**Background**

Data-centre operators lose host processor time to switching, storage traffic and encryption. They want a plug-in server card, a data processing unit with two 400 Gb/s optical ports, to take that work over. We expect to sell 50,000 a year. Technicians fit the card with the server off. Optical modules are swapped from the aisle while it runs.

**Goals**

- Two QSFP112 ports at 400 Gb/s each, for modules 18.35 x 8.5 mm of up to 12 W.
- An RJ45 management port, two MMCX timing connections, and a clock that runs on while the server is off.
- At 35 °C inlet air: processor below 105 °C, module cases below 70 °C.
- A module goes in with at most 60 N and stays latched against a 100 N pull on its cable.

**Constraints**

- PCIe x16, full height, half length: board 167.65 x 111.15 x 1.57 mm. The card may take two slots at most, with parts up to 34.8 mm in front of the board and 2.67 mm behind it.
- The server blows air at 3 m/s from the card's rear towards its bracket.
- Input 150 W at most, at 12 V: up to 66 W from the slot, the rest from the server's 8-pin PCIe cable.
- The data processor is already chosen: a 35 mm square package, 70 W, with a bare 23 x 18 mm die that must be pressed with 0.1 to 0.35 MPa.
- Card mass 600 g at most, to limit the load on the slot in transport.
- Radio emissions within the class A limit, ports full or empty.
- Mechanical and cooling parts together below 45 US dollars a card, with up to 500,000 dollars for tooling.
- We run board assembly, press-fit, soldering, final assembly and test lines. Our suppliers cover moulding, machining, casting, extrusion, stamping, springs, die-cutting, plating, cables, printed boards and thermal parts.

## Design

**What the brief comes down to**

Air carries about 1.16 J per litre and kelvin, so 150 W warms 7.2 l/s by 18 K. The space beside the board, about 96 x 27 mm, passes 7.8 l/s at 3 m/s. The server's air can therefore carry the heat off, provided that fins and vents let 3 m/s through, which is to be tested; a fan would only take fin room.

The other load cases are 12 W in each module, a 100 N cable pull, and an even press on a bare die of 414 mm².

**1. Two slots, because one leaves no fins**

A single-slot card allows parts 14.47 mm high. With the sink's base ending 6.5 mm over the board, 8 mm would remain for fins. Two slots allow 27 mm, over three times the area. The fins end at 33.5 mm.

**2. Keep the processor's heat out of the modules' air**

The ports sit at the bracket, so they receive air that has already crossed the card. Fins straight over the processor would be the simplest sink. But the lane in front of the ports gets about 3.4 l/s, and 70 W would warm it by some 18 K before it reached the modules.

Instead the fins begin at y 62.5, where the die ends, and fill the card's upper half. A T-shaped copper vapour chamber, 2.4 mm thick, carries the heat there. Below y 62.5 the sink's base is only 6.5 mm high, so cool air passes to the ports.

**3. Light fins on a cast base**

- *Fins:* 0.3 mm aluminium 1050 plates at 2 mm pitch, stamped and zipped into six stacks. Their flanges close the top into a duct. Their 27.8 cm³ weighs 75 g; in copper it would be 248 g and take the card past 600 g.
- *Base:* die-cast A380. Milling it from plate would cut feet, pockets and chamber seat one card at a time, which the price does not allow. Casting asks for draft, and for stock on the top, which is milled flat for solder.
- *Pads:* the underside stands 2.5 mm over the board and the chips are 1.2 mm high. Silicone pads of 1.5 mm are squeezed to 1.3 mm.

**4. Press the die by spring length, not by torque**

Plain screws would make the die load depend on torque. Three shoulder screws seat in posts on a steel backplate and leave each spring 6.63 mm long. Rate: 69,000 x 1⁴ / (8 x 5.5³ x 2.5) = 20.7 N/mm. From 8.5 mm free that gives 38.7 N each, 116 N in all. The pads take about 26 N, so the die sees 90 / 414 = 0.22 MPa.

The backplate is 1.3 mm thick. At the end of its 0.3 mm float, one of 1.5 mm would stand 2.80 mm behind the board, 0.13 mm too far.

Two screws stand on the low part of the base. The third is reached through a 10.5 x 12 mm well in the fins.

Four feet are screwed to the board to steady and earth the sink. A fifth, centred 12.5 mm from the processor, has no screw and stays 0.3 mm clear. Screwed down, it would carry spring load past the die.

**5. Put the module's card in the middle of the connector's slot**

The connector's slot lies 3.5 mm over the board. A module's card has its middle 2.75 mm over the module's underside, and the module has 0.3 mm of play, so the slot belongs 2.9 mm over the cage's floor. A 0.3 mm floor lying on the board would put it 3.2 mm over. The cage therefore stands 0.3 mm off the board on shoulders of its press-fit pins.

Cage and floor are half-hard 304 stainless, 0.3 mm, from progressive dies. Two side flaps, 10.5 mm long, catch the module's shoulders. Pressed flush they strain 3 x 0.3 x 0.68 / (2 x 10.5²) = 0.28%, about 530 MPa, which annealed sheet would not spring back from. A 100 N pull puts 50 / (2.7 x 0.3) = 62 MPa along each. If the module does not hold the flaps' tips in line, their 0.68 mm lean adds up to 50 x 0.68 / (2.7 x 0.3² / 6) = 840 MPa of bending, which is past yield. The latch is therefore a weak spot to be tested. With its tip free, a flap would even buckle at π² x 190,000 x (2.7 x 0.3³ / 12) / (4 x 10.5²) = 26 N. Before release the flaps' lean must be matched to the recesses in the module's sides, so that the recess floors hold the tips.

**6. A cooler that rides on each module**

A fixed cooler would leave an air gap over a thin module. Each port sink has a boss that hangs through the cage's roof, and a module lifts it by 0.3 mm. A 0.25 mm spring clip presses it down with an estimated 10 N, low enough to leave most of the 60 N for the connector. The fins are 0.7 mm thick with 1.55 mm gaps, 22.4 mm deep. They are skived from aluminium 6063, since gaps 14 times as deep as wide are hard on an extrusion die.

**7. Close the radio gaps, leave the air gaps**

Spring fingers of 0.05 mm stainless fold round all four sides of each port's mouth and touch both bracket and module. The bracket is 0.86 mm nickel-plated steel from a progressive die, with about 1,200 mm² of vents. Webs between openings stay at least as wide as the sheet is thick.

**8. Board and bought parts**

The board is FR4. Chips, port connectors, RJ45 jack, timing sockets, coin cell, vapour chamber, screws and clinch posts are bought. With all 150 W from the cable, the keyed power socket's three 12 V pins carry 4.2 A each, of 9 A allowed.

**Making**

- Progressive dies: bracket, cages, floors, shield springs, clips.
- Stamping: fins and backplate.
- Die-cutting: pads, film, and polycarbonate liner and insulator.
- Coiling: clamp springs.

**Assembly**

1. Solder the board's parts and fit the cell.
2. Weld floors and shield springs to the cages, and press the cages over their connectors. The brief lists no welding, in house or at suppliers, so a source for it must be found.
3. Lay in the port sinks and snap on their clips.
4. Solder chamber and fins to the base; add springs, screws, E-clips, film and pads.
5. Set the backplate behind the board, lay on the sink, tighten the three spring screws in turn, then the four foot screws.
6. Slide on the bracket and screw it down.

**Check against the brief**

The model doesn't yet have three changes due before release: it still has the flaps' unmatched lean, and it lacks the data lanes and the timing lines.

- *Two ports at 400 Gb/s:* missed so far. The board carries supply and management copper only; the data lanes, to the ports, the memory and the PCIe edge, must still be laid before release, and FR4's loss at the ports' speed checked.
- *Management and timing ports:* sockets fitted; the timing lines must still be laid, and the data paths then tested. *Clock:* cell fitted, running time to be tested.
- *Outline:* met, 167.65 x 111.15 x 1.57 mm.
- *Height in front:* met within two slots, 34.0 mm of 34.8 at a port sink's full lift, the bracket aside.
- *Depth behind:* met, 2.43 mm of 2.67 at the ends of the bracket screws. The backplate reaches 2.30 mm when seated, as in use, and 2.60 mm at the end of its 0.3 mm float; forcing it there takes more than the springs' 116 N. The plate's bending is to be checked.
- *Processor and module temperatures:* to be tested. The bracket's vents are the tightest point, at about 6.5 m/s.
- *Insertion force, emissions:* to be tested.
- *100 N pull:* missed so far; the latch as drawn may buckle and yield well below 100 N. The flaps' lean must still be worked out from the depth of the module's recesses, and the latch then tested.
- *Input power:* to be tested. Listed chips and modules add up to 121 W. How the supply keeps the slot's share within 66 W must still be worked out.
- *Die pressure:* 0.22 MPa nominal, to be tested. The screwed feet steady the sink but tie the die load to the board's bending. An error of 0.15 mm in die height may shift it by an estimated 0.09 MPa, to 0.13 or 0.31 MPa, close to either limit. The springs' own tolerance comes on top, so before release all these tolerances must be added up and the feet's height toleranced to suit.
- *Mass:* met by estimate, about 455 g of 600: main sink 200, board 80, port sinks 46, backplate 32, bracket 30, the rest 67.
- *Price:* not costed, nor is the tooling; suppliers' quotes must be set against the 45 dollars a card and the 500,000 for tools. Casting, zipped fins and progressive dies serve the price per card.
- *Module fit and swapping:* the cage leaves 0.3 mm of play each way. The module's card may sit 0.05 mm beyond the slot's free height, which the slot's lead-in must take up. Live swapping is to be tested.

design.py (build123d, millimetres) builds the pieces and their assembly, and ends with product, the parts list, where each made piece names the folder of its shop programs. Its other words: bodies: what moves as one, the first standing still; joins: how the copies of a body hold; joints: a tree, each at 0 in the pose drawn; stops: copies that meet at the end of a range; springs: their two ends; order: each copy with the way it comes from, and how far; show: about six seconds of the product at work; stands: false if it is held, hung or bolted down; mounted: what a wall, door or bench holds; bends: pressed aside as the other moves; part_of: the larger machine; limbs: a latch, tab or flap that bends as part of its piece; yearly: how many are made in a year; spec: the ratings, loads, sizes and flows of such a product; tools: tool points with their payload. Part 1 of 2:

FILE: design.py
"""Dual-port 400G data processing card: PCIe x16, full height, half length, two slots.

x runs from the board's front edge to its rear, y from the gold edge to its top edge, z up from its top face.
"""
from math import cos, radians, sin, tan

from build123d import *


# Board: PCIe CEM, full height, half length, x16
CARD_L, CARD_H, CARD_T = 167.65, 111.15, 1.57
KEY_X, KEY_W, KEY_DEPTH = 57.15, 1.9, 8.4
TONGUE = (KEY_X - 12.15, KEY_X + 72.15)
BEVEL, BEVEL_DEPTH = 20, 1.1
EDGE_Y, EAR_Y, REAR_Y = 12.75, 4.5, 20  # lower edges: in front of the tongue, of ear and tab, behind the tongue
EAR_L, TAB = 15, (33.35, 41.35)
TAB_HOLE, TAB_HOLE_D = (37.8, 8.6), 3.2
FIX_X, FIX_YS, FIX_D, FIX_M = 8.6, (9.5, 99.5), 3.2, 3  # the bracket's screws
MOUTH_RELIEF = 3.3  # the front edge is set back under the shield springs
FEET_AT, FOOT_HOLE_D, FOOT_M = [(32.5, 102.5), (60.5, 91.5), (126.5, 92.5), (65, 25.5)], 2.4, 2  # the main sink's screwed feet
SHORT_FOOT_AT, SHORT_FOOT_GAP = (118, 23.5), 0.3  # next to the processor the board must follow the springs: this foot is only a stop
ALL_FEET_AT = [*FEET_AT, SHORT_FOOT_AT]
EARTH_PAD_D, POST_HOLE_D = 7, 4.5

CPU_AT, CPU_W, SUBSTRATE_H, RING_W, RING_H = (101.5, 53.5), 35, 1.6, 3, 2.2
DIE, DIE_H = (23, 18), 2.4
CHIP_H = 1.2  # all chips under a pad
MEMORY, MEMORY_PITCH = (9, 10.5), 11.1
MEMORY_PAIRS = [(CPU_AT[0] + 2 * MEMORY_PITCH * k, 79) for k in (-1, 0, 1)] + [(CPU_AT[0] + s * 29.7, 66.4) for s in (-1, 1)]
MEMORY_AT = [(x + s * MEMORY_PITCH / 2, y) for x, y in MEMORY_PAIRS for s in (-1, 1)]
STAGE_W, STAGE_X, COIL_X, PHASE_Y, PHASE_PITCH = 6, 157.8, 149.5, 58, 8.6
PHASE_YS = [PHASE_Y + k * PHASE_PITCH for k in (-1, 0, 1)]
CONTROLLER_AT, CONTROLLER, DRIVE_AT, DRIVE = (76, 98), (21, 21), (46.5, 83), (18, 12)
CONVERTERS_AT = [(125, 103), (141.5, 92.5), (136.5, 53), (37, 70.2), (54.5, 70.2)]  # 3.3, 1.8 and 1.1 V, and one for each port
JACK_X, JACK_Y, JACK = -3, 86, (25.7, 16, 13.3)
JACK_PINS = [(17 + 2.54 * (k % 2), 1.27 * (k - 4.5)) for k in range(10)]
JACK_LEGS, JACK_PIN_D, JACK_LEG_D = [(14.5, -7), (14.5, 7)], 0.9, 1.6
COAX_X, COAX_YS, COAX_Z, COAX_W, COAX_D, COAX_NOSE = 3.6, (64.9, 71.7), 2.8, 4, 3.5, -2.8
POWER_AT, POWER_PITCH, POWER_ROWS, POWER_PIN_D = (154.8, 99.8), 4.2, (-1.1, -6.6), 1.8
POWER_PINS = [(x, POWER_PITCH * (1.5 - k)) for x in POWER_ROWS for k in range(4)]  # pins 1 to 8; 5 to 8 lie at the latch
CAVITY, CAVITY_KEY, SQUARE_PINS = 3.7, 1, (1, 7)  # the other cavities have two bevelled corners
POWER_PEGS, POWER_PEG_D = [(6.2, s * 1.5 * POWER_PITCH) for s in (-1, 1)], 3
CELL_AT, CELL_D, CELL_H = (160, 31.3), 6.8, 2.1
CELL_Z, CELL_CAP, HOLDER_T, HOLDER_RING, CLAW, CONTACT_PRESS = 0.5, (4.8, 0.2), 0.15, (6.2, 8.2), 0.3, 0.15  # the cap is the minus pole
LED_YS = (7.9, 13.2)

# Bracket: PCIe CEM, two slots
BR_T, BR_R, BR_X, BR_Z0 = 0.86, 0.7, -1.9, -3.3  # sheet, inside radius, outer face, lower edge
BR_BREAK = 0.2  # the cut edges that a hand meets are brushed off so far
SLOT_PITCH, SLOT_W, BR_L, TIP_W, TIP_R = 20.32, 18.42, 120.02, 10.2, 0.8
BR_Z1 = BR_Z0 + SLOT_PITCH + SLOT_W
FLANGE_Y, FLANGE_L = 104.86, 11.4
TIP_Y, NECK_Y = FLANGE_Y - BR_L, FLANGE_Y - 112.75
TAPER = (SLOT_W - TIP_W) / 2
JOG_Y, FLANGE_Z = 99.5, (BR_Z0 - 3.17, BR_Z1 - 2.54)  # the flange is set off toward the board's back
CHASSIS_X, CHASSIS_ZS, CHASSIS_SLOT = BR_X - 5.08, (BR_Z0, BR_Z0 + SLOT_PITCH), (5.8, 4.42)  # the chassis's two 6-32 screws
NOTCH_ZS, NOTCH_W, NOTCH_L = [z + 6.4 for z in CHASSIS_ZS], 4.4, 4.3
LIP_X, TOP_LIP, LOW_LIP, RELIEF = 1.8, (2, JOG_Y), (3, JOG_Y), (0.9, 0.75)  # a relief's width, and its depth past the bend
LIP_Z = BR_Z1 + BR_T
FIX_EARS, FIX_EAR_END, JOGGLE_X, JOGGLE, COLLAR_H = ((5, 18), (85, JOG_Y)), 13, 3.6, 30, 1
FIX_TOE = (5.7, 103.5)  # past its joggle the far ear widens round its screw
VENT, VENT_PITCH, VENT_Y, VENT_COLUMNS, VENT_R = (4.3, 3.7), (5.3, 4.65), 2.6, 19, 0.45
VENT_Z, LOW_VENT_Z, LED_HOLE_Z, LED_HOLE_D, WINDOW_PLAY = 31.5, 11.2, 0.5, 1.4, 0.4
COAX_VENT_Y, COAX_VENT_W, COAX_VENT_PITCH = 69.5, 4.2, 5.1  # midway between the windows of port and jack
BR_MID = BR_X + BR_T / 2
JOGGLE_RISE = -CARD_T - BR_T - BR_Z0
# Middle lines of the sheet: lip, face, lip and ear in x, z; face and flange in x, y
BR_SECTION = [(LIP_X, LIP_Z - BR_T / 2), (BR_MID, LIP_Z - BR_T / 2), (BR_MID, BR_Z0 + BR_T / 2), (JOGGLE_X, BR_Z0 + BR_T / 2),
              (JOGGLE_X + JOGGLE_RISE / tan(radians(JOGGLE)), -CARD_T - BR_T / 2), (FIX_EAR_END, -CARD_T - BR_T / 2)]
BR_PROFILE = [(BR_MID, TIP_Y), (BR_MID, FLANGE_Y + BR_T / 2), (BR_X - FLANGE_L, FLANGE_Y + BR_T / 2)]

# Ports: QSFP cage and connector. Heights of the cage, and of the springs, sink and clip on it, count from its floor's underside
PORT_YS, PORT_W, PORT_H, CAGE_T, MOUTH_X = (28.75, 51.25), 18.65, 8.8, 0.3, -5
CAGE_W, CAGE_H = PORT_W + 2 * CAGE_T, PORT_H + 2 * CAGE_T
STOP_X, STOP_W, STOP_DROP = MOUTH_X + 48, 10, 1.4
STOP_ROOT, STOP_L = STOP_X + CAGE_T / 2, STOP_DROP + CAGE_T / 2
FLAP_TIP, FLAP_L, FLAP_W, FLAP_RISE = STOP_X - 29.9, 10.5, 2.7, 3.7  # pressed flush, a flap bends 0.68, to a strain of 0.28%
FLAP_ROOT, FLAP_GAP = FLAP_TIP - FLAP_L * cos(radians(FLAP_RISE)), 0.4
CONNECTOR_X, CONNECTOR, CARD_SLOT, CARD_SLOT_Z = STOP_X - 2.9, (12.8, 18.2, 5.35), (6.5, 16.6, 1.2), 3.5
SLOT_OVER_FLOOR = 2.9  # QSFP: the slot's middle meets the card of a module that lies midway between floor and roof
STANDOFF = CARD_SLOT_Z - SLOT_OVER_FLOOR - CAGE_T  # the pins' shoulders and the rear walls hold the floor so far off the board
SHELL_END, SHELL_W, SHELL_TOP = STOP_X + 4, 15.4, CARD_SLOT_Z - 1.9  # room under the connector's nose for a QSFP module's lower shell
PEG_X, PEG_YS, PEG_D, PEG_HOLE_D = CONNECTOR_X + 6.9, (-8.4, 8.4), 1.35, 1.55  # the connector's locating pegs
TAIL_XS = (PEG_X + 2.5, PEG_X + 5.2)  # its two rows of solder tails lie behind that room
WALL_END, BACK_X, BACK_W = 53.6, 54, 17.8
SEAM_X, SEAM_Z, BACK_PIN_YS = BACK_X - 0.1, 8.5, (-5.5, 5.5)  # under their bends the side walls and the back close the corners
WINDOW_X, WINDOW, WINDOW_R = 23.5, (31, 14), 0.3
PIN_XS, PIN_L, PIN_HOLE_D, PIN_SHOULDER = [11 + 8.5 * k for k in range(5)], 2.6, 1, 2
PIN_W, PIN_NECK, PIN_TIP, PIN_EYE, EYE_Z = 1.2, 0.9, 0.4, (1.6, 0.5), -STANDOFF - 1  # the hole closes the eye by 0.2
LUG_Z, LUG_W, LUG_L, LUG_RISE = 8, 2, 1.3, 18  # the clip bears on a lug's end
FLOOR_LIP, FLOOR_LIP_H, FLOOR_RELIEF, PIN_WINDOW = (4.5, 39.7), 2.2, 0.6, (2.6, 1.2)
WALL_Y, ROOF_Z, PIN_END_Z = (CAGE_W - CAGE_T) / 2, CAGE_H - CAGE_T / 2, -STANDOFF - PIN_L
CAGE_SECTION = [(-WALL_Y, PIN_END_Z), (-WALL_Y, ROOF_Z), (WALL_Y, ROOF_Z), (WALL_Y, PIN_END_Z)]
CAGE_PROFILE = [(MOUTH_X, ROOF_Z), (BACK_X + CAGE_T / 2, ROOF_Z), (BACK_X + CAGE_T / 2, -STANDOFF)]
CAGE_PINS = [(x, s * WALL_Y) for x in PIN_XS for s in (-1, 1)] + [(BACK_X + CAGE_T / 2, y) for y in BACK_PIN_YS]
FLOOR_SECTION = [(-WALL_Y - CAGE_T, FLOOR_LIP_H), (-WALL_Y - CAGE_T, CAGE_T / 2), (WALL_Y + CAGE_T, CAGE_T / 2), (WALL_Y + CAGE_T, FLOOR_LIP_H)]

# Shield springs: a welded band, folded round the mouth, with arched fingers that press on the bracket outside and on the module inside
SHIELD_T, SHIELD_R, SHIELD_BAND, SHIELD_L, SHIELD_ARCH, SHIELD_PRESS = 0.05, 0.1, 1, 8, 0.75, 0.2
FINGER_PITCH, FINGER_GAP, WELD_D, WIDE_FINGERS, SIDE_FINGERS = 2.9, 0.3, 0.5, 6, 3
INNER_L, INNER_ARCH, FINGER_ROOT = 7.5, 0.35, SHIELD_BAND + 0.25
FOLD_X, INNER_Z = -SHIELD_R - SHIELD_T / 2, -CAGE_T - SHIELD_T / 2
SHIELD_SECTION = [(INNER_L, INNER_Z), ((FINGER_ROOT + INNER_L) / 2, INNER_Z + SHIELD_T - INNER_ARCH), (FINGER_ROOT, INNER_Z), (FOLD_X, INNER_Z),
                  (FOLD_X, SHIELD_T / 2), (FINGER_ROOT, SHIELD_T / 2), (BR_MID - MOUTH_X, SHIELD_ARCH - SHIELD_T / 2), (SHIELD_L, SHIELD_T / 2)]
JACK_FINGER_T, JACK_FINGER_W, JACK_FINGER_Y, JACK_BAND = 0.15, 1.5, 5.2, 0.6
JACK_FINGER = [(JACK_X + JACK_BAND / 2, JACK_FINGER_T / 2), (BR_MID, WINDOW_PLAY + SHIELD_PRESS - JACK_FINGER_T / 2), (4, JACK_FINGER_T / 2), (5.5, JACK_FINGER_T / 2)]

# Port sinks and their clips
SINK_X, SINK_ROOT, SINK_TOP = (4.5, 57.2), 10.9, 33.3
SINK_FINS, SINK_FIN, SINK_PITCH = 9, 0.7, 2.25
SINK_W = (SINK_FINS - 1) * SINK_PITCH + SINK_FIN
GROOVE_XS, GROOVE_W = (13.4, 43.2), 2.8
SINK_LIFT, BOSS_PLAY, RAMP_PLAY, RAMP_L = 0.3, 0.2, 0.5, 3
BOSS_Z = CAGE_T + 8.5 - SINK_LIFT  # a QSFP module, 8.5 high, lifts the boss
BOSS_L, BOSS_W, HEEL_X = WINDOW[0] - RAMP_PLAY - BOSS_PLAY, WINDOW[1] - 2 * BOSS_PLAY, BACK_X + CAGE_T + BOSS_PLAY
BOSS_PROFILE = [(WINDOW_X - WINDOW[0] / 2 + RAMP_PLAY + u, z) for u, z in ((0, CAGE_H), (0, CAGE_H - CAGE_T), (RAMP_L, BOSS_Z), (BOSS_L, BOSS_Z), (BOSS_L, CAGE_H))]
CLIP_T, CLIP_R, CLIP_SLOPE, CLIP_PRESS, STRAP_W = 0.25, 1, 10, 0.3, 2.2  # about 10 N on a module
CLIP_FOOT_W, CLIP_FOOT_Z, CLIP_WINDOW = 4.8, (4, 9.3), (2.6, 6.7, 8.3)  # a window's width, sill and head
CLIP_BAR = [(x, CLIP_FOOT_Z[1] - drop) for x, drop in ((20, 0), (21, 1), (35.6, 1), (36.6, 0))]
CLIP_Y, CLIP_DIP = (CAGE_W + CLIP_T) / 2 + 0.02, SINK_ROOT + CLIP_T / 2 - CLIP_PRESS
CLIP_TOP = CLIP_DIP + CLIP_Y * tan(radians(CLIP_SLOPE))
CLIP_SECTION = [(-CLIP_Y, CLIP_FOOT_Z[0]), (-CLIP_Y, CLIP_TOP), (0, CLIP_DIP), (CLIP_Y, CLIP_TOP), (CLIP_Y, CLIP_FOOT_Z[0])]

# Main sink: a die-cast base, a vapour chamber flush in it, and zipped fins
BASE_Z, BASE_TOP, BASE_R, DRAFT, CORE_DRAFT = 2.5, 6.5, 1.5, 3, 8
FOOT_D, FOOT_R, FOOT_THREAD, FOOT_DRILL = 5, 0.8, 4.7, (1.6, 5.3)
FIN_T, FIN_PITCH, FIN_H, FIN_Y = 0.3, 2, 27, 62.5
LOCK_XS, LOCK_W, LOCK_DEPTH = (33, 48, 67, 82, 104, 139), 2, 0.2
FIN_FRONT, FIN_REAR, FIN_NOTCH, FIN_STEP, BASE_FRONT, WELL = 25.5, 153.5, 145.5, 37.5, 59, (88.5, 99)
WELL_Y = FIN_Y + 11 * FIN_PITCH + FIN_T
FAR_Y = WELL_Y + 6 * FIN_PITCH
STACKS = {  # from x, to x, the first fin's y, fins, whether the last has flanges
    "near": (BASE_FRONT, FIN_REAR, FIN_Y, 12, False),
    "near_front": (FIN_FRONT, BASE_FRONT, FIN_Y + 2 * FIN_PITCH, 10, False),
    "well_front": (FIN_FRONT, WELL[0], WELL_Y, 6, True),
    "well_rear": (WELL[1], FIN_NOTCH, WELL_Y, 6, True),
    "far": (FIN_STEP, FIN_NOTCH, FAR_Y, 8, False),
    "far_front": (FIN_FRONT, FIN_STEP, FAR_Y, 7, False)}
BASE_OUTLINE = [(BASE_FRONT, 15.7), (126, 15.7), (126, 36.5), (162, 36.5), (162, 74), (FIN_REAR, 74), (FIN_REAR, WELL_Y), (FIN_NOTCH, WELL_Y),
                (FIN_NOTCH, CARD_H), (FIN_FRONT, CARD_H), (FIN_FRONT, FIN_Y + 2 * FIN_PITCH), (BASE_FRONT, FIN_Y + 2 * FIN_PITCH)]
CHAMBER_T, CHAMBER_R, CHAMBER_PLAY, CHAMBER_STEM, CHAMBER_Y = 2.4, 5, 0.2, (80.3, 122.7), 17.7
CHAMBER_HEAD, CHAMBER_HOLE_D, PEDESTAL, SEAT_R, SOLDER_GAP = ((35, 70), (140, 107)), 14, (25, 20), 0.8, 0.1
COIL_POCKET, RECESS_D, RECESS_DEPTH = (10, 28), 9, 1.5
FILM_T, PAD_T, PAD_R = 0.2, 1.5, 0.5  # pads of 30 Shore 00, squeezed 13%, push back with 0.03 MPa
PAD, STAGE_PAD, CONVERTER_PAD = (20, 5), (23, 5.5), (5.5, 5.5)

# Spring screws and what they draw against
SCREWS_AT = [(73.8, 27.3), (137.5, 43), (93.7, 90.8)]
HEAD_D, HEAD_H, SHOULDER_D, SHOULDER_L, THREAD_L, GUIDE_D = 8.4, 1.2, 4, 13, 3.5, 4.3
POST_D, POST_L, SPACER_T, SPACER_WINDOW, SPACER_R, LINER_T, PLATE_T, PLATE_R = 4.2, 4, 0.8, 24, 3, 0.2, 1.3, 6
ECLIP_Z, ECLIP_D, ECLIP_T = 1.5, 3.2, 0.6
PLATE_Z = -CARD_T - SPACER_T - LINER_T - PLATE_T
HEAD_Z = PLATE_Z + POST_L + SHOULDER_L
SPRING_D, SPRING_WIRE, SPRING_COILS, SPRING_FREE, SPRING_FITTED = 6.5, 1, 2.5, 8.5, HEAD_Z - BASE_TOP  # 39 N each
FLOAT = 0.3  # the backplate floats on the springs and presses the die up to the sink; the board flexes between die and feet
FLOOR_Z = FLANGE_Z[0]

ON = (Align.CENTER, Align.CENTER, Align.MIN)
UNDER = (Align.CENTER, Align.CENTER, Align.MAX)
AHEAD = (Align.MIN, Align.CENTER, Align.MIN)


def span(u0, u1, v0, v1):
    """The corners of a rectangle between two values on each axis."""
    return [(u0, v0), (u1, v0), (u1, v1), (u0, v1)]


def bent(line, t, r):
    """The edge view of a sheet, from its middle line, thickness and inside radius."""
    with BuildSketch() as edge:
        with BuildLine():
            FilletPolyline(*line, radius=r + t / 2)
        trace(line_width=t)
    return edge.sketch


def board_outline():
    with BuildSketch() as board:
        relief = (PORT_YS[0] - CAGE_W / 2 - 1, PORT_YS[1] + CAGE_W / 2 + 1)
        Polygon((0, EAR_Y), (EAR_L, EAR_Y), (EAR_L, EDGE_Y), (TAB[0], EDGE_Y), (TAB[0], EAR_Y), (TAB[1], EAR_Y), (TAB[1], KEY_DEPTH),
                (TONGUE[0], KEY_DEPTH), (TONGUE[0], 0), (TONGUE[1], 0), (TONGUE[1], REAR_Y), (CARD_L, REAR_Y), (CARD_L, CARD_H), (0, CARD_H),
                (0, relief[1]), (MOUTH_RELIEF, relief[1]), (MOUTH_RELIEF, relief[0]), (0, relief[0]), align=None)
        fillet([v for v in board.vertices() if v.Y > 0 and v.Y != KEY_DEPTH], 0.8)
        for x, width, depth in (((TAB[1] + TONGUE[0]) / 2, TONGUE[0] - TAB[1], EDGE_Y), (KEY_X, KEY_W, KEY_DEPTH)):
            with Locations((x, 0)):
                SlotOverall(2 * depth, width, rotation=90, mode=Mode.SUBTRACT)
        chamfer(board.vertices().group_by(Axis.Y)[0], 0.5)
    return board.sketch


def make_board():
    holes = [([TAB_HOLE], TAB_HOLE_D), ([(FIX_X, y) for y in FIX_YS], FIX_D), (ALL_FEET_AT, FOOT_HOLE_D), (SCREWS_AT, POST_HOLE_D),
             ([(x, y + v) for x, v in CAGE_PINS for y in PORT_YS], PIN_HOLE_D), ([(PEG_X, y + v) for v in PEG_YS for y in PORT_YS], PEG_HOLE_D),
             ([(x, JACK_Y + y) for x, y in JACK_PINS], JACK_PIN_D), ([(x, JACK_Y + y) for x, y in JACK_LEGS], JACK_LEG_D),
             ([(POWER_AT[0] + x, POWER_AT[1] + y) for x, y in POWER_PINS], POWER_PIN_D),
             ([(POWER_AT[0] + x, POWER_AT[1] + y) for x, y in POWER_PEGS], POWER_PEG_D)]
    with BuildPart() as board:
        extrude(board_outline(), CARD_T)
        with BuildSketch(Plane.YZ):
            rise = BEVEL_DEPTH * tan(radians(BEVEL))
            Polygon((0, 0), (BEVEL_DEPTH, 0), (0, rise), align=None)
            Polygon((0, CARD_T), (0, CARD_T - rise), (BEVEL_DEPTH, CARD_T), align=None)
        extrude(amount=CARD_L, mode=Mode.SUBTRACT)
        for places, d in holes:
            with Locations(*places):
                Hole(d / 2)
    return board.part


def bracket_tips():
    """The two tips in y and z, from the top edge down."""
    tip = [(NECK_Y + TAPER, 0), (NECK_Y, TAPER), (TIP_Y, TAPER), (TIP_Y, SLOT_W - TAPER), (NECK_Y, SLOT_W - TAPER), (NECK_Y + TAPER, SLOT_W)]
    return [(y, BR_Z1 - k * SLOT_PITCH - z) for k in (0, 1) for y, z in tip]


def bracket_face():
    """The flat face in y and z, as far as its bends."""
    with BuildSketch() as face:
        low, high = ([(JOG_Y, z), (JOG_Y + z - to, to), (FLANGE_Y - BR_R, to)] for z, to in zip((BR_Z0, BR_Z1), FLANGE_Z))
        Polygon(*bracket_tips(), *low, *high[::-1], align=None)
        fillet([v for v in face.vertices() if v.X < 0], TIP_R)
        for (y0, y1), z in ((TOP_LIP, LIP_Z), (LOW_LIP, BR_Z0)):
            with Locations(((y0 + y1) / 2, z)):
                Rectangle(y1 - y0, 2 * (BR_R + BR_T), mode=Mode.SUBTRACT)
            with Locations((y0 - RELIEF[0] / 2, z), (y1 + RELIEF[0] / 2, z)):
                SlotOverall(2 * (BR_R + BR_T + RELIEF[1]), RELIEF[0], rotation=90, mode=Mode.SUBTRACT)
    return face.sketch

def bracket_windows():
    """Vents and port openings: their places in y and z, width, height."""
    column = [VENT_Y + k * VENT_PITCH[0] for k in range(VENT_COLUMNS)]
    row = [LOW_VENT_Z - k * VENT_PITCH[1] for k in range(3)]
    over_coax = [COAX_VENT_Y + k * COAX_VENT_PITCH for k in (-1, 0, 1)]
    gap = 2 * (SHIELD_ARCH - SHIELD_PRESS)
    vents = ([(y, VENT_Z - k * VENT_PITCH[1]) for y in column for k in range(3)] + [(y, z) for y in (column[0], column[-1]) for z in row]
             + [(y, z) for y in column[1:3] for z in row[:2]])
    return [(vents, *VENT),
            ([(y, row[2] + 1.1) for y in column[1:3]], VENT[0], 1.5),
            ([(y, row[0]) for y in over_coax], COAX_VENT_W, VENT[1]),
            ([(y, row[1] + 0.6) for y in over_coax], COAX_VENT_W, 2.5),
            ([(y + (k - 1.5) * VENT_PITCH[0], row[0] + 0.9) for y in PORT_YS for k in range(4)], VENT[0], 1.9),
            ([(y, STANDOFF + CAGE_H / 2) for y in PORT_YS], CAGE_W + gap, CAGE_H + gap),
            ([(JACK_Y, JACK[2] / 2)], JACK[1] + 2 * WINDOW_PLAY, JACK[2] + 2 * WINDOW_PLAY)]


def bracket_holes():
    """Port lights and timing sockets: their places in y and z, diameter."""
    return [([(y, LED_HOLE_Z) for y in LED_YS], LED_HOLE_D), ([(y, COAX_Z) for y in COAX_YS], COAX_D + 2 * WINDOW_PLAY)]


def make_bracket():
    with BuildPart() as bracket:
        extrude(Plane.YZ.offset(BR_X) * bracket_face(), BR_T, dir=(1, 0, 0))
        # Flange: an open slot and a hole for the chassis's screws, and two locating notches
        with BuildSketch(Plane.XY.offset(FLANGE_Z[0])):
            add(bent([(BR_MID, FLANGE_Y - BR_R - 0.05)] + BR_PROFILE[1:], BR_T, BR_R))
        extrude(amount=FLANGE_Z[1] - FLANGE_Z[0])
        fillet(bracket.edges().filter_by(Axis.Y).group_by(Axis.X)[0], TIP_R)
        with BuildSketch(Plane.XZ.offset(-FLANGE_Y)):
            with Locations(*[(BR_X - FLANGE_L, z) for z in NOTCH_ZS]):
                RectangleRounded(2 * NOTCH_L, NOTCH_W, TIP_R)
            with Locations((CHASSIS_X, FLANGE_Z[0])):
                SlotOverall(2 * (CHASSIS_ZS[0] - FLANGE_Z[0]) + CHASSIS_SLOT[0], CHASSIS_SLOT[1], rotation=90)
            with Locations((CHASSIS_X, CHASSIS_ZS[1])):
                SlotOverall(*CHASSIS_SLOT, rotation=90)
        extrude(amount=-BR_T, mode=Mode.SUBTRACT)
        # Broken edges round the flange and the tips
        chamfer(bracket.edges().filter_by(Plane.XZ).filter_by(lambda edge: edge.center().X < BR_X - BR_T), BR_BREAK)
        chamfer(bracket.edges().filter_by(Plane.YZ).filter_by(lambda edge: edge.center().Y < 0), BR_BREAK)
        # Two ears under the board
        low_z = BR_Z0 + BR_T / 2
        for y0, y1 in FIX_EARS:
            with BuildSketch(Plane.XZ.offset(-y0)):
                add(bent([(0, low_z)] + BR_SECTION[3:], BR_T, BR_R))
            extrude(amount=y0 - y1)
        with BuildSketch(Plane.XY.offset(-CARD_T)):
            Polygon(*span(FIX_TOE[0], FIX_EAR_END, JOG_Y, FIX_TOE[1]), align=None)
        extrude(amount=-BR_T)
        fillet(bracket.edges().filter_by(Axis.Z).group_by(Axis.X)[-1], TIP_R)
        chamfer(bracket.edges().filter_by(Axis.Y).group_by(Axis.X)[-1], BR_BREAK)
        # Stiffening lips; the lower one carries the ears
        middle = (BR_MID, BR_Z0 + SLOT_W)
        for line, (y0, y1) in ((BR_SECTION[:2] + [middle], TOP_LIP), ([middle, BR_SECTION[2], (LIP_X, low_z)], LOW_LIP)):
            with BuildSketch(Plane.XZ.offset(-y0)) as lip:
                add(bent(line, BR_T, BR_R))
                chamfer(lip.vertices().group_by(Axis.X)[-1], BR_BREAK)
            extrude(amount=y0 - y1)
        with Locations(*[(FIX_X, y, -CARD_T) for y in FIX_YS]):  # drawn and tapped collars
            Cylinder((FIX_M + BR_T) / 2, BR_T + COLLAR_H, align=UNDER)
            Hole(FIX_M / 2, BR_T + COLLAR_H)
        # Vents and openings, with broken edges
        with BuildSketch(Plane.YZ.offset(BR_X)):
            for places, w, h in bracket_windows():
                with Locations(*places):
                    RectangleRounded(w, h, VENT_R)
            for places, d in bracket_holes():
                with Locations(*places):
                    Circle(d / 2)
        extrude(amount=BR_T, mode=Mode.SUBTRACT)
        chamfer([edge for side in bracket.faces().sort_by(SortBy.AREA)[-2:] for edge in side.inner_wires().edges()], BR_BREAK)
    return bracket.part


def pin_outline(at):
    """A press-fit pin, from shoulder to shoulder."""
    half = [(PIN_SHOULDER / 2, -STANDOFF), (PIN_NECK / 2, -STANDOFF), (PIN_W / 2, EYE_Z + 0.5), (PIN_W / 2, EYE_Z - 0.4), (PIN_TIP / 2, PIN_END_Z)]
    return [(at - u, z) for u, z in half] + [(at + u, z) for u, z in half[::-1]]


def cage_foot():
    """The lower and rear edge of a side wall in x and z: it stands on the floor, clears the floor's bends and ends in press-fit pins."""
    clear, start, end = 2 * CAGE_T + 0.05, FLOOR_LIP[0] - FLOOR_RELIEF, FLOOR_LIP[1] + 0.3
    edge = [(MOUTH_X, CAGE_T), (start, CAGE_T), (start, clear)]
    for x in PIN_XS:
        pin = pin_outline(x)
        edge += [(pin[0][0], clear), *pin, (pin[-1][0], clear)] if x < end else [(end, clear), (end, -STANDOFF), *pin[1:-1]]
    return edge + [(SEAM_X, -STANDOFF), (SEAM_X, SEAM_Z), (WALL_END, SEAM_Z)]


def cage_back():
    """The back wall under its bend, in y and z, with the pins that earth it."""
    pins = [corner for y in BACK_PIN_YS for corner in pin_outline(y)[1:-1]]
    return [(-CAGE_W / 2, SEAM_Z), (-CAGE_W / 2, -STANDOFF), *pins, (CAGE_W / 2, -STANDOFF), (CAGE_W / 2, SEAM_Z)]


def lance(root, along, out, width, length, rise, gap=0):
    """Cuts a tab on three sides from the cage's wall and bends it out about its root, on a radius of one thickness."""
    setback = 1.5 * CAGE_T * tan(radians(rise / 2))
    with Locations(Plane(root, x_dir=along, z_dir=out)), Locations((-setback, 0)):
        Box(setback + length + gap, width + 2 * gap, CAGE_T, align=(Align.MIN, Align.CENTER, Align.CENTER), mode=Mode.SUBTRACT)
    with BuildSketch(Plane(root, x_dir=along, z_dir=Vector(along).cross(Vector(out)))) as tab:
        add(bent([(-1, 0), (0, 0), (length * cos(radians(rise)), length * sin(radians(rise)))], CAGE_T, CAGE_T))
    return extrude(tab.sketch, width / 2, both=True)


def make_cage():
    with BuildPart() as cage:
        with BuildSketch(Plane.YZ.offset(MOUTH_X)):
            add(bent(CAGE_SECTION, CAGE_T, CAGE_T))
        extrude(amount=SEAM_X - MOUTH_X)
        with BuildSketch(Plane.XZ):
            Polygon(*cage_foot(), (WALL_END, CAGE_H), (MOUTH_X, CAGE_H), align=None)
            with Locations(*[(x, EYE_Z) for x in PIN_XS]):  # the pins' eyes
                SlotOverall(*PIN_EYE, rotation=90, mode=Mode.SUBTRACT)
        extrude(amount=CAGE_W, both=True, mode=Mode.INTERSECT)
        with BuildSketch(Plane.XZ):
            add(bent(CAGE_PROFILE, CAGE_T, CAGE_T))
        extrude(amount=BACK_W / 2, both=True)
        with BuildSketch(Plane.YZ.offset(BACK_X)):
            Polygon(*cage_back(), align=None)
            with Locations(*[(y, EYE_Z) for y in BACK_PIN_YS]):
                SlotOverall(*PIN_EYE, rotation=90, mode=Mode.SUBTRACT)
        extrude(amount=CAGE_T)
        with BuildSketch(Plane.XY.offset(ROOF_Z)):
            with Locations((WINDOW_X, 0)):
                RectangleRounded(*WINDOW, WINDOW_R)
        extrude(amount=CAGE_T, both=True, mode=Mode.SUBTRACT)
        lance((STOP_ROOT, 0, ROOF_Z), (-1, 0, 0), (0, 0, -1), STOP_W, STOP_L, 90, FLAP_GAP)
        for s in (-1, 1):
            lance((FLAP_ROOT, s * WALL_Y, CAGE_H / 2), (1, 0, 0), (0, -s, 0), FLAP_W, FLAP_L, FLAP_RISE, FLAP_GAP)
            for x in GROOVE_XS:
                lance((x, s * WALL_Y, LUG_Z), (0, 0, -1), (0, s, 0), LUG_W, LUG_L, LUG_RISE)
    return cage.part


def make_cage_floor():
    with BuildPart() as floor:
        with BuildSketch(Plane.YZ.offset(FLOOR_LIP[0])):
            add(bent(FLOOR_SECTION, CAGE_T, CAGE_T))
        extrude(amount=FLOOR_LIP[1] - FLOOR_LIP[0])
        with Locations((MOUTH_X, 0)):
            Box(FLOOR_LIP[0] - FLOOR_RELIEF - MOUTH_X, CAGE_W, CAGE_T, align=AHEAD)
            Box(FLOOR_LIP[0] - MOUTH_X, BACK_W, CAGE_T, align=AHEAD)
        with Locations(*[(x, s * CAGE_W / 2) for x in PIN_XS[:-1] for s in (-1, 1)]):
            Box(PIN_WINDOW[0], CAGE_W - BACK_W, PIN_WINDOW[1], align=ON, mode=Mode.SUBTRACT)
    return floor.part


def make_shield_spring(fingers):
    with BuildPart() as spring:
        with BuildSketch(Plane.XZ):
            add(bent(SHIELD_SECTION, SHIELD_T, SHIELD_R))
        extrude(amount=(fingers * FINGER_PITCH - FINGER_GAP) / 2, both=True)
        with BuildSketch():
            with Locations((SHIELD_BAND + SHIELD_L / 2, 0)), GridLocations(0, FINGER_PITCH, 1, fingers - 1):
                SlotOverall(SHIELD_L, FINGER_GAP)
        extrude(amount=SHIELD_ARCH, both=True, mode=Mode.SUBTRACT)
        with Locations((SHIELD_BAND / 2, 0)), GridLocations(0, FINGER_PITCH, 1, fingers):
            Hole(WELD_D / 2, 2 * SHIELD_T)
    return spring.part


def make_port_sink():
    with BuildPart() as sink:
        with BuildSketch(Plane.YZ.offset(SINK_X[0])):
            Polygon(*span(-SINK_W / 2, SINK_W / 2, CAGE_H, SINK_ROOT), align=None)
            with Locations((0, SINK_ROOT)), GridLocations(SINK_PITCH, 0, SINK_FINS, 1):
                Rectangle(SINK_FIN, SINK_TOP - SINK_ROOT, align=(Align.CENTER, Align.MIN))
        extrude(amount=SINK_X[1] - SINK_X[0])
        with Locations(*[(x, 0, SINK_ROOT) for x in GROOVE_XS]):
            Box(GROOVE_W, SINK_W, SINK_TOP, align=ON, mode=Mode.SUBTRACT)
        with BuildSketch(Plane.XZ):  # the boss that rides on the module, with its ramp, and a heel that stops behind the cage
            Polygon(*BOSS_PROFILE, align=None)
            Polygon(*span(HEEL_X, SINK_X[1], BOSS_Z, CAGE_H), align=None)
        extrude(amount=BOSS_W / 2, both=True)
    return sink.part


def make_sink_clip():
    """Two straps that dip onto the sink, each hooked on a lug at both ends; a bar ties them on the near side."""
    low, high = CLIP_FOOT_Z
    with BuildPart() as clip:
        with BuildSketch(*[Plane.YZ.offset(x) for x in GROOVE_XS]):
            add(bent(CLIP_SECTION, CLIP_T, CLIP_R))
        extrude(amount=STRAP_W / 2, both=True)
        with Locations(*[(x, s * CLIP_Y, low) for x in GROOVE_XS for s in (-1, 1)]):
            Box(CLIP_FOOT_W, CLIP_T, high - low, align=ON)
        with BuildSketch(Plane.XZ.offset(CLIP_Y)):
            Polygon((GROOVE_XS[0], low), (GROOVE_XS[1], low), (GROOVE_XS[1], high), *CLIP_BAR[::-1], (GROOVE_XS[0], high), align=None)
        extrude(amount=CLIP_T / 2, both=True)
        with Locations(*[(x, 0, CLIP_WINDOW[1]) for x in GROOVE_XS]):
            Box(CLIP_WINDOW[0], 2 * CAGE_W, CLIP_WINDOW[2] - CLIP_WINDOW[1], align=ON, mode=Mode.SUBTRACT)
    return clip.part


def chamber_outline(play=0):
    (x0, y0), (x1, y1) = CHAMBER_HEAD
    with BuildSketch() as outline:
        Polygon((CHAMBER_STEM[0], CHAMBER_Y), (CHAMBER_STEM[1], CHAMBER_Y), (CHAMBER_STEM[1], y0), (x1, y0), (x1, y1), (x0, y1), (x0, y0),
                (CHAMBER_STEM[0], y0), align=None)
        fillet(outline.vertices(), CHAMBER_R)
        if play:
            offset(amount=play)
    return outline.sketch


def chamber_seat(stock=0):
    """The room in the base for the vapour chamber, and a window that clears the whole processor; a boss stays for the third spring."""
    depth = CHAMBER_T + SOLDER_GAP
    floor = Plane.XY.offset(BASE_TOP - depth)
    with BuildPart() as seat:
        extrude(floor * chamber_outline(CHAMBER_PLAY), depth + stock, taper=-5)
        with BuildSketch(floor), Locations(SCREWS_AT[2]):
            Circle(CHAMBER_HOLE_D / 2 - CHAMBER_PLAY)
        extrude(amount=depth + stock, taper=5, mode=Mode.SUBTRACT)
        fillet(seat.edges().group_by(Axis.Z)[0], SEAT_R)
        with BuildSketch(floor), Locations(CPU_AT):
            RectangleRounded(CPU_W + 2, CPU_W + 2, 2)
        extrude(amount=BASE_Z - floor.origin.Z, taper=CORE_DRAFT)
    return seat.part


def make_sink_base(stock=0):
    """With stock it is the casting, before its top and feet are faced and its holes cut."""
    with BuildPart() as base:
        with BuildSketch(Plane.XY.offset(BASE_TOP + stock)) as plan:
            Polygon(*BASE_OUTLINE, align=None)
            fillet(plan.vertices(), BASE_R)
        extrude(amount=BASE_Z - BASE_TOP - stock, taper=DRAFT)
        add(chamber_seat(stock), mode=Mode.SUBTRACT)
        with BuildSketch(Plane.XY.offset(BASE_Z)):  # room for the coils and the E-clips
            with Locations((COIL_X, PHASE_Y)):
                RectangleRounded(*COIL_POCKET, 2)
            with Locations(*SCREWS_AT):
                Circle(RECESS_D / 2)
        extrude(amount=RECESS_DEPTH, taper=CORE_DRAFT, mode=Mode.SUBTRACT)
        fillet(base.edges(Select.LAST).group_by(Axis.Z)[-1], 0.5)
        with BuildSketch(Plane.XY.offset(BASE_Z)), Locations(*ALL_FEET_AT):  # feet over the board's earth pads keep the sink from rocking
            Circle(FOOT_D / 2)
        extrude(amount=-BASE_Z - stock, taper=DRAFT)
        fillet(base.edges(Select.LAST).group_by(Axis.Z)[-1], FOOT_R)
        if not stock:
            with Locations(*SCREWS_AT):
                Hole(GUIDE_D / 2)
            with Locations(*FEET_AT):
                Hole(FOOT_M / 2, FOOT_THREAD)
                Hole(FOOT_DRILL[0] / 2, FOOT_DRILL[1])
            with Locations(SHORT_FOOT_AT):
                Cylinder(FOOT_D / 2, SHORT_FOOT_GAP, align=ON, mode=Mode.SUBTRACT)
    return base.part


def make_vapour_chamber():
    with BuildPart() as chamber:
        extrude(Plane.XY.offset(BASE_TOP) * chamber_outline(), -CHAMBER_T)
        with Locations(SCREWS_AT[2]):
            Hole(CHAMBER_HOLE_D / 2)
        fillet(chamber.edges().group_by(Axis.Z)[0], SEAT_R)
        with BuildSketch(Plane.XY.offset(DIE_H + FILM_T)), Locations(CPU_AT):
            RectangleRounded(*PEDESTAL, 2)
        extrude(amount=BASE_TOP - CHAMBER_T - DIE_H - FILM_T)
    return chamber.part


def fin_top(x0, x1):
    """A fin's upper edge in x and z, which steps down at each lock."""
    top, edge = BASE_TOP + FIN_H, []
    for x in (x for x in LOCK_XS if x0 < x < x1):
        edge += [(x - LOCK_W / 2, top), (x - LOCK_W / 2, top - LOCK_DEPTH), (x + LOCK_W / 2, top - LOCK_DEPTH), (x + LOCK_W / 2, top)]
    return [(x0, top), *edge, (x1, top)]


def make_fins(stack):
    # Plates whose flanges close the top and the foot; the hooks in their locks are left out
    x0, x1, y, count, flanged = STACKS[stack]
    channels, edge = count if flanged else count - 1, fin_top(x0, x1)[::-1]
    with BuildPart() as fins:
        with BuildSketch(Plane.XZ.offset(-y)):
            Polygon((x0, BASE_TOP), (x1, BASE_TOP), *edge, align=None)
        extrude(amount=-channels * FIN_PITCH - (0 if flanged else FIN_T))
        with BuildSketch(*[Plane.XZ.offset(-y - k * FIN_PITCH - FIN_T) for k in range(channels)]):
            Polygon((x0, BASE_TOP + FIN_T), (x1, BASE_TOP + FIN_T), *[(x, z - FIN_T) for x, z in edge], align=None)
        extrude(amount=FIN_T - FIN_PITCH, mode=Mode.SUBTRACT)
    return fins.part


def make_pad(length, width, thickness=PAD_T):
    with BuildPart() as pad:
        with BuildSketch():
            RectangleRounded(length, width, PAD_R)
        extrude(amount=thickness)
    return pad.part


def make_backplate(thickness=PLATE_T, hole=POST_D):
    # A plate behind the processor that reaches out to the three posts; a liner of the same outline insulates it
    with BuildPart() as plate:
        with BuildSketch():
            Polygon(*SCREWS_AT, align=None)
            offset(amount=PLATE_R)
            with Locations(*SCREWS_AT):
                Circle(hole / 2, mode=Mode.SUBTRACT)
        extrude(amount=thickness)
    return plate.part

def make_insulator():
    # A frame between backplate and board, round the capacitors behind the processor
    with BuildPart() as frame:
        with BuildSketch():
            RectangleRounded(CPU_W, CPU_W, SPACER_R)
            RectangleRounded(SPACER_WINDOW, SPACER_WINDOW, SPACER_R, mode=Mode.SUBTRACT)
        extrude(amount=SPACER_T)
    return frame.part


def make_tube(outside, inside, length):
    with BuildPart() as tube:
        Cylinder(outside / 2, length, align=ON)
        Hole(inside / 2)
    return tube.part


def make_shoulder_screw():
    with BuildPart() as screw:
        Cylinder(HEAD_D / 2, HEAD_H, align=ON)
        fillet(screw.edges().sort_by(Axis.Z)[-1], 0.4)
        Cylinder(SHOULDER_D / 2, SHOULDER_L, align=UNDER)
        Cylinder(3 / 2, SHOULDER_L + THREAD_L, align=UNDER)
        with BuildSketch(Plane.XY.offset(ECLIP_Z - HEAD_Z)):
            Circle(SHOULDER_D)
            Circle(ECLIP_D / 2, mode=Mode.SUBTRACT)
        extrude(amount=ECLIP_T + 0.05, mode=Mode.SUBTRACT)
        with BuildSketch(Plane.XY.offset(HEAD_H)):  # hexalobular T10
            Circle(1.4)
            with PolarLocations(1.55, 6):
                Circle(0.52, mode=Mode.SUBTRACT)
        extrude(amount=-1.5, mode=Mode.SUBTRACT)
    return screw.part


def make_eclip():
    with BuildPart() as clip:
        with BuildSketch():
            Circle(7 / 2)
            Circle(ECLIP_D / 2, mode=Mode.SUBTRACT)
            Rectangle(7, 2.7, align=(Align.MIN, Align.CENTER), mode=Mode.SUBTRACT)
        extrude(amount=ECLIP_T)
    return clip.part


def make_pan_screw(d, length, head_d, head_h):
    with BuildPart() as screw:
        Cylinder(head_d / 2, head_h, align=ON)
        fillet(screw.edges().sort_by(Axis.Z)[-1], head_h / 2)
        Cylinder(d / 2, length, align=UNDER)
        with Locations((0, 0, head_h)):
            for turn in (0, 90):
                Box(d, d / 4, d / 2, rotation=(0, 0, turn), align=UNDER, mode=Mode.SUBTRACT)
    return screw.part


def make_processor():
    with BuildPart() as chip:
        Box(CPU_W, CPU_W, RING_H, align=ON)
        with Locations((0, 0, SUBSTRATE_H)):
            Box(CPU_W - 2 * RING_W, CPU_W - 2 * RING_W, RING_H, align=ON, mode=Mode.SUBTRACT)
        Box(*DIE, DIE_H, align=ON)
    return chip.part


def make_chip(length, width):
    with BuildPart() as chip:
        Box(length, width, CHIP_H, align=ON)
    return chip.part


def make_port_connector():
    """QSFP host connector: the module's card enters the slot, and its lower shell passes under the nose."""
    with BuildPart() as connector:
        Box(*CONNECTOR, align=AHEAD)
        with Locations((0, 0, CARD_SLOT_Z - CARD_SLOT[2] / 2)):
            Box(*CARD_SLOT, align=AHEAD, mode=Mode.SUBTRACT)
        chamfer(connector.faces().sort_by(Axis.X)[0].inner_wires()[0].edges(), 0.4)
        Box(SHELL_END - CONNECTOR_X, SHELL_W, SHELL_TOP, align=AHEAD, mode=Mode.SUBTRACT)
        with Locations(*[(PEG_X - CONNECTOR_X, y) for y in PEG_YS]):
            Cylinder(PEG_D / 2, 1.2, align=UNDER)
    return connector.part


def make_jack():
    """RJ45 (IEC 60603-7), latch up: opening 11.9 x 6.8, latch slots 6.3 and 4.06, catch 2.4 deep."""
    with BuildPart() as jack:
        with Locations((JACK_X, 0)):
            Box(*JACK, align=AHEAD)
        for x, z, room in ((0, 2.2, (8.7, 11.9, 6.8)), (0, 6, (11, 6.3, 4.6)), (0, 9, (11, 4.06, 3.3)), (2.4, 9, (8.6, 6.3, 3.3))):
            with Locations((JACK_X + x, 0, z)):
                Box(*room, align=AHEAD, mode=Mode.SUBTRACT)
        for places, hole in ((JACK_PINS, JACK_PIN_D), (JACK_LEGS, JACK_LEG_D)):
            with Locations(*places):
                Cylinder(hole / 2 - 0.12, 3, align=UNDER)
    return jack.part


def make_jack_shield():
    """The rim of the jack's shield, with four fingers that press on the bracket's window."""
    _, width, height = JACK
    with BuildPart() as shield:
        with BuildSketch(Plane.YZ.offset(JACK_X)), Locations((0, height / 2)):
            RectangleRounded(width + 2 * JACK_FINGER_T, height + 2 * JACK_FINGER_T, JACK_FINGER_T)
            Rectangle(width, height, mode=Mode.SUBTRACT)
        extrude(amount=JACK_BAND)
        for y, z, turn in ((JACK_FINGER_Y, height, 0), (width / 2, height / 2, -90)):
            with BuildSketch(*[Plane(Location((0, s * y, z), (90 + s * turn, 0, 0))) for s in (-1, 1)]):
                add(bent(JACK_FINGER, JACK_FINGER_T, 1))
            extrude(amount=JACK_FINGER_W / 2, both=True)
    return shield.part


def make_timing_socket():
    """MMCX jack, right-angled."""
    with BuildPart() as socket:
        Box(COAX_W, COAX_W, COAX_Z + COAX_W / 2, align=ON)
        nose = Plane.YZ.offset(COAX_NOSE - COAX_X)
        with BuildSketch(nose), Locations((0, COAX_Z)):
            Circle(COAX_D / 2)
        extrude(amount=COAX_X - COAX_NOSE)
        with BuildSketch(nose), Locations((0, COAX_Z)):
            Circle(2.45 / 2)
            Circle(0.4, mode=Mode.SUBTRACT)
        extrude(amount=3, mode=Mode.SUBTRACT)
    return socket.part


def make_power_socket():
    """PCIe CEM 2 x 4 power header, 4.2 pitch, right-angled, keyed, with the ramp for the plug's latch."""
    depth, height = 12.8, 9.8
    pins = [(x, y, (height + POWER_PITCH * (-1 if x == POWER_ROWS[0] else 1)) / 2) for x, y in POWER_PINS]
    with BuildPart() as socket:
        Box(depth, 4 * POWER_PITCH + 1.2, height, align=AHEAD)
        with BuildSketch(Plane.YZ.offset(depth)) as cavities:
            for number, (x, y, z) in enumerate(pins, 1):
                with Locations((y, z)):
                    Rectangle(CAVITY, CAVITY)
                    if number not in SQUARE_PINS:
                        chamfer(cavities.vertices(Select.LAST).group_by(Axis.Y)[0], CAVITY_KEY)
                    Rectangle(1.1, 1.1, mode=Mode.SUBTRACT)
        extrude(amount=-9, mode=Mode.SUBTRACT)
        with BuildSketch(Plane.XZ):
            Polygon((depth - 5, height), (depth - 1.5, height), (depth - 5, height + 1.4), align=None)
        extrude(amount=1.7, both=True)
        with Locations(*POWER_PEGS):
            Cylinder(POWER_PEG_D / 2 - 0.1, 3, align=UNDER)
        for x, y, z in pins:
            with Locations((x - 0.55, y, -3)):
                Box(1.1, 1.1, z + 3, align=AHEAD)
            with Locations((x - 0.55, y, z - 0.55)):
                Box(0.55 - x, 1.1, 1.1, align=AHEAD)
    return socket.part


def make_cell_holder():
    """The plus pole: a gilt crown on an open ring. Four arms curve round the cell's can, each with a ramped claw over its rim."""
    r, top = CELL_D / 2, CELL_Z + CELL_H
    with BuildPart() as holder:
        with BuildSketch(Plane.XZ):
            Polygon((r, top), (r - CLAW, top), (r, top + 2 * CLAW), align=None)
        revolve(axis=Axis.Z)
        Box(3, 2 * CELL_D, 2 * top, align=ON, mode=Mode.INTERSECT)
        add(make_tube(CELL_D + 2 * HOLDER_T, CELL_D, top + 2 * CLAW))
        Box(0.8, 2 * CELL_D, 2 * top, align=ON, mode=Mode.SUBTRACT)
        Box(CELL_D, 2 * CELL_D, CELL_Z, align=ON, mode=Mode.SUBTRACT)
        add(make_tube(*HOLDER_RING[::-1], HOLDER_T))
    return holder.part


def make_cell_contact():
    # The minus pole: a leaf inside the holder's ring, which presses on the cell's cap
    with BuildPart() as contact:
        with BuildSketch(Plane.XZ):
            add(bent([(-2.6, 0.05), (-1.8, 0.05), (1.6, CELL_Z + CONTACT_PRESS - 0.05), (2.1, CELL_Z - 0.05)], 0.1, 0.5))
        extrude(amount=0.8, both=True)
    return contact.part


def make_cell():
    with BuildPart() as cell:
        Cylinder(CELL_CAP[0] / 2, CELL_H, align=ON)
        with Locations((0, 0, CELL_CAP[1])):
            Cylinder(CELL_D / 2, CELL_H - CELL_CAP[1], align=ON)
        fillet(cell.edges().sort_by(Axis.Z)[-1], 0.1)
    return cell.part


def at(x=0, y=0, z=0, turn=(0, 0, 0)):
    return Location((x, y, z - FLOOR_Z), turn)


if __name__ == "__main__":
    cage, floor, port_sink, clip, connector = make_cage(), make_cage_floor(), make_port_sink(), make_sink_clip(), make_port_connector()
    wide_spring, side_spring = make_shield_spring(WIDE_FINGERS), make_shield_spring(SIDE_FINGERS)
    memory, stage, pad, timing = make_chip(*MEMORY), make_chip(STAGE_W, STAGE_W), make_pad(*PAD), make_timing_socket()
    screw, eclip, post, converter_pad = make_shoulder_screw(), make_eclip(), make_tube(POST_D, 3, POST_L), make_pad(*CONVERTER_PAD)
    bracket_screw, foot_screw = make_pan_screw(FIX_M, 4, 5.6, 2.4), make_pan_screw(FOOT_M, 5, 4, 1.6)
    spring = make_tube(SPRING_D, SPRING_D - 2 * SPRING_WIRE, SPRING_FITTED)
    assembly = Compound(children=[
        at(z=-CARD_T) * make_board(),  # Board-1
        at(*CPU_AT) * make_processor(),  # Processor-1
        *[at(x, y) * memory for x, y in MEMORY_AT],  # Memory
        *[at(STAGE_X, y) * stage for y in PHASE_YS],  # Power stage
        *[at(x, y) * stage for x, y in CONVERTERS_AT],  # Converter
        at(*CONTROLLER_AT) * make_chip(*CONTROLLER),  # Management controller-1
        at(*DRIVE_AT) * make_chip(*DRIVE),  # Flash drive-1
        *[at(CONNECTOR_X, y) * connector for y in PORT_YS],  # Port connector
        at(y=JACK_Y) * make_jack(),  # RJ45 jack-1
        at(y=JACK_Y) * make_jack_shield(),  # Jack shield-1
        *[at(COAX_X, y) * timing for y in COAX_YS],  # Timing socket
        at(*POWER_AT) * make_power_socket(),  # Power socket-1
        at(*CELL_AT) * make_cell_holder(),  # Cell holder-1
        at(*CELL_AT) * make_cell_contact(),  # Cell contact-1
        at(*CELL_AT, CELL_Z) * make_cell(),  # Cell-1
        *[at(y=y, z=STANDOFF) * cage for y in PORT_YS],  # Cage
        *[at(y=y, z=STANDOFF) * floor for y in PORT_YS],  # Cage floor
        *[at(MOUTH_X, y, STANDOFF + z, (a, 0, 0)) * wide_spring for y in PORT_YS for z, a in ((CAGE_H, 0), (0, 180))],  # Wide shield spring
        *[at(MOUTH_X, y + s * CAGE_W / 2, STANDOFF + CAGE_H / 2, (-90 * s, 0, 0)) * side_spring for y in PORT_YS for s in (-1, 1)],  # Side shield spring
        *[at(y=y, z=STANDOFF) * port_sink for y in PORT_YS],  # Port sink
        *[at(y=y, z=STANDOFF) * clip for y in PORT_YS],  # Sink clip
        at() * make_sink_base(),  # Sink base-1
        at() * make_vapour_chamber(),  # Vapour chamber-1
        at() * make_fins("near"),  # Near fins-1
        at() * make_fins("near_front"),  # Near front fins-1
        at() * make_fins("well_front"),  # Well front fins-1
        at() * make_fins("well_rear"),  # Well rear fins-1
        at() * make_fins("far"),  # Far fins-1
        at() * make_fins("far_front"),  # Far front fins-1
        at(*CPU_AT, DIE_H) * make_pad(*DIE, FILM_T),  # Thermal film-1
        *[at(x, y, BASE_Z - PAD_T) * pad for x, y in [*MEMORY_PAIRS, CONTROLLER_AT, DRIVE_AT]],  # Memory thermal pad
        at(STAGE_X, PHASE_Y, BASE_Z - PAD_T, (0, 0, 90)) * make_pad(*STAGE_PAD),  # Stage thermal pad-1
        *[at(x, y, BASE_Z - PAD_T) * converter_pad for x, y in CONVERTERS_AT],  # Converter thermal pad
        *[at(x, y, BASE_TOP) * spring for x, y in SCREWS_AT],  # Spring
        *[at(x, y, HEAD_Z) * screw for x, y in SCREWS_AT],  # Shoulder screw
        *[at(x, y, ECLIP_Z, (0, 0, 90)) * eclip for x, y in SCREWS_AT],  # E-clip
        at(z=PLATE_Z) * make_backplate(),  # Backplate-1
        *[at(x, y, PLATE_Z) * post for x, y in SCREWS_AT],  # Post
        at(z=PLATE_Z + PLATE_T) * make_backplate(LINER_T, POST_HOLE_D),  # Backplate liner-1
        at(*CPU_AT, -CARD_T - SPACER_T) * make_insulator(),  # Insulator-1
        *[at(x, y, -CARD_T, (180, 0, 0)) * foot_screw for x, y in FEET_AT],  # Foot screw
        at() * make_bracket(),  # Bracket-1
        *[at(FIX_X, y) * bracket_screw for y in FIX_YS],  # Bracket screw
    ])


def copies(name, count):
    return [f"{name}-{k + 1}" for k in range(count)]


def made(folder, material, finish, **more):
    return {"folder": folder, "material": material, "finish": finish, **more}


def bought(name, material, finish, grams, **more):
    return {"bought": name, "material": material, "finish": finish, "grams": grams, **more}


def put(names, way=(0, 0, 1), travel=40):
    return {"put": names, "from": way, "travel": travel}


DOWN, PORTS = (0, 0, -1), (1, 2)
BLACK = "#1d1d20 metal"
FINS = {stack.replace("_", " ").capitalize() + " fins": stack + "_fins" for stack in STACKS}
SURFACE_PARTS = ["Processor-1", *copies("Memory", 10), *copies("Power stage", 3), *copies("Converter", 5), "Management controller-1", "Flash drive-1",
                 *copies("Port connector", 2), *copies("Timing socket", 2), "Cell holder-1", "Cell contact-1"]
LEADED_PARTS = ["RJ45 jack-1", "Power socket-1"]
FLAPS = {f"{side} flap {k}": (k, s) for k in PORTS for side, s in (("near", -1), ("far", 1))}
PADS = [*copies("Memory thermal pad", 7), "Stage thermal pad-1", *copies("Converter thermal pad", 5)]
JACK_UNIT, HOLDER_UNIT = "RJ45 jack, shielded, with transformers and panel fingers", "coin cell holder clip 6.8, two poles"

product = {
    "name": "Dual-port 400G DPU card",
    "yearly": 50000,
    "pieces": {
        "Board": made("board", "FR4", "black plastic"),  # supply and management copper only: no data lanes are laid
        "Bracket": made("bracket", "steel DC01", "nickel", threads=[
            {"male": False, "d": FIX_M, "pitch": 0.5, "from": [FIX_X, y, -CARD_T], "to": [FIX_X, y, -CARD_T - BR_T - COLLAR_H]} for y in FIX_YS]),
        "Cage": made("cage", "stainless steel 304", "stainless steel"),  # cage and floor: half-hard strip, left bare
        "Cage floor": made("cage_floor", "stainless steel 304", "stainless steel"),
        "Wide shield spring": made("wide_shield_spring", "stainless steel 304", "stainless steel", flexible=True),  # both: cold-rolled to spring temper, left bare
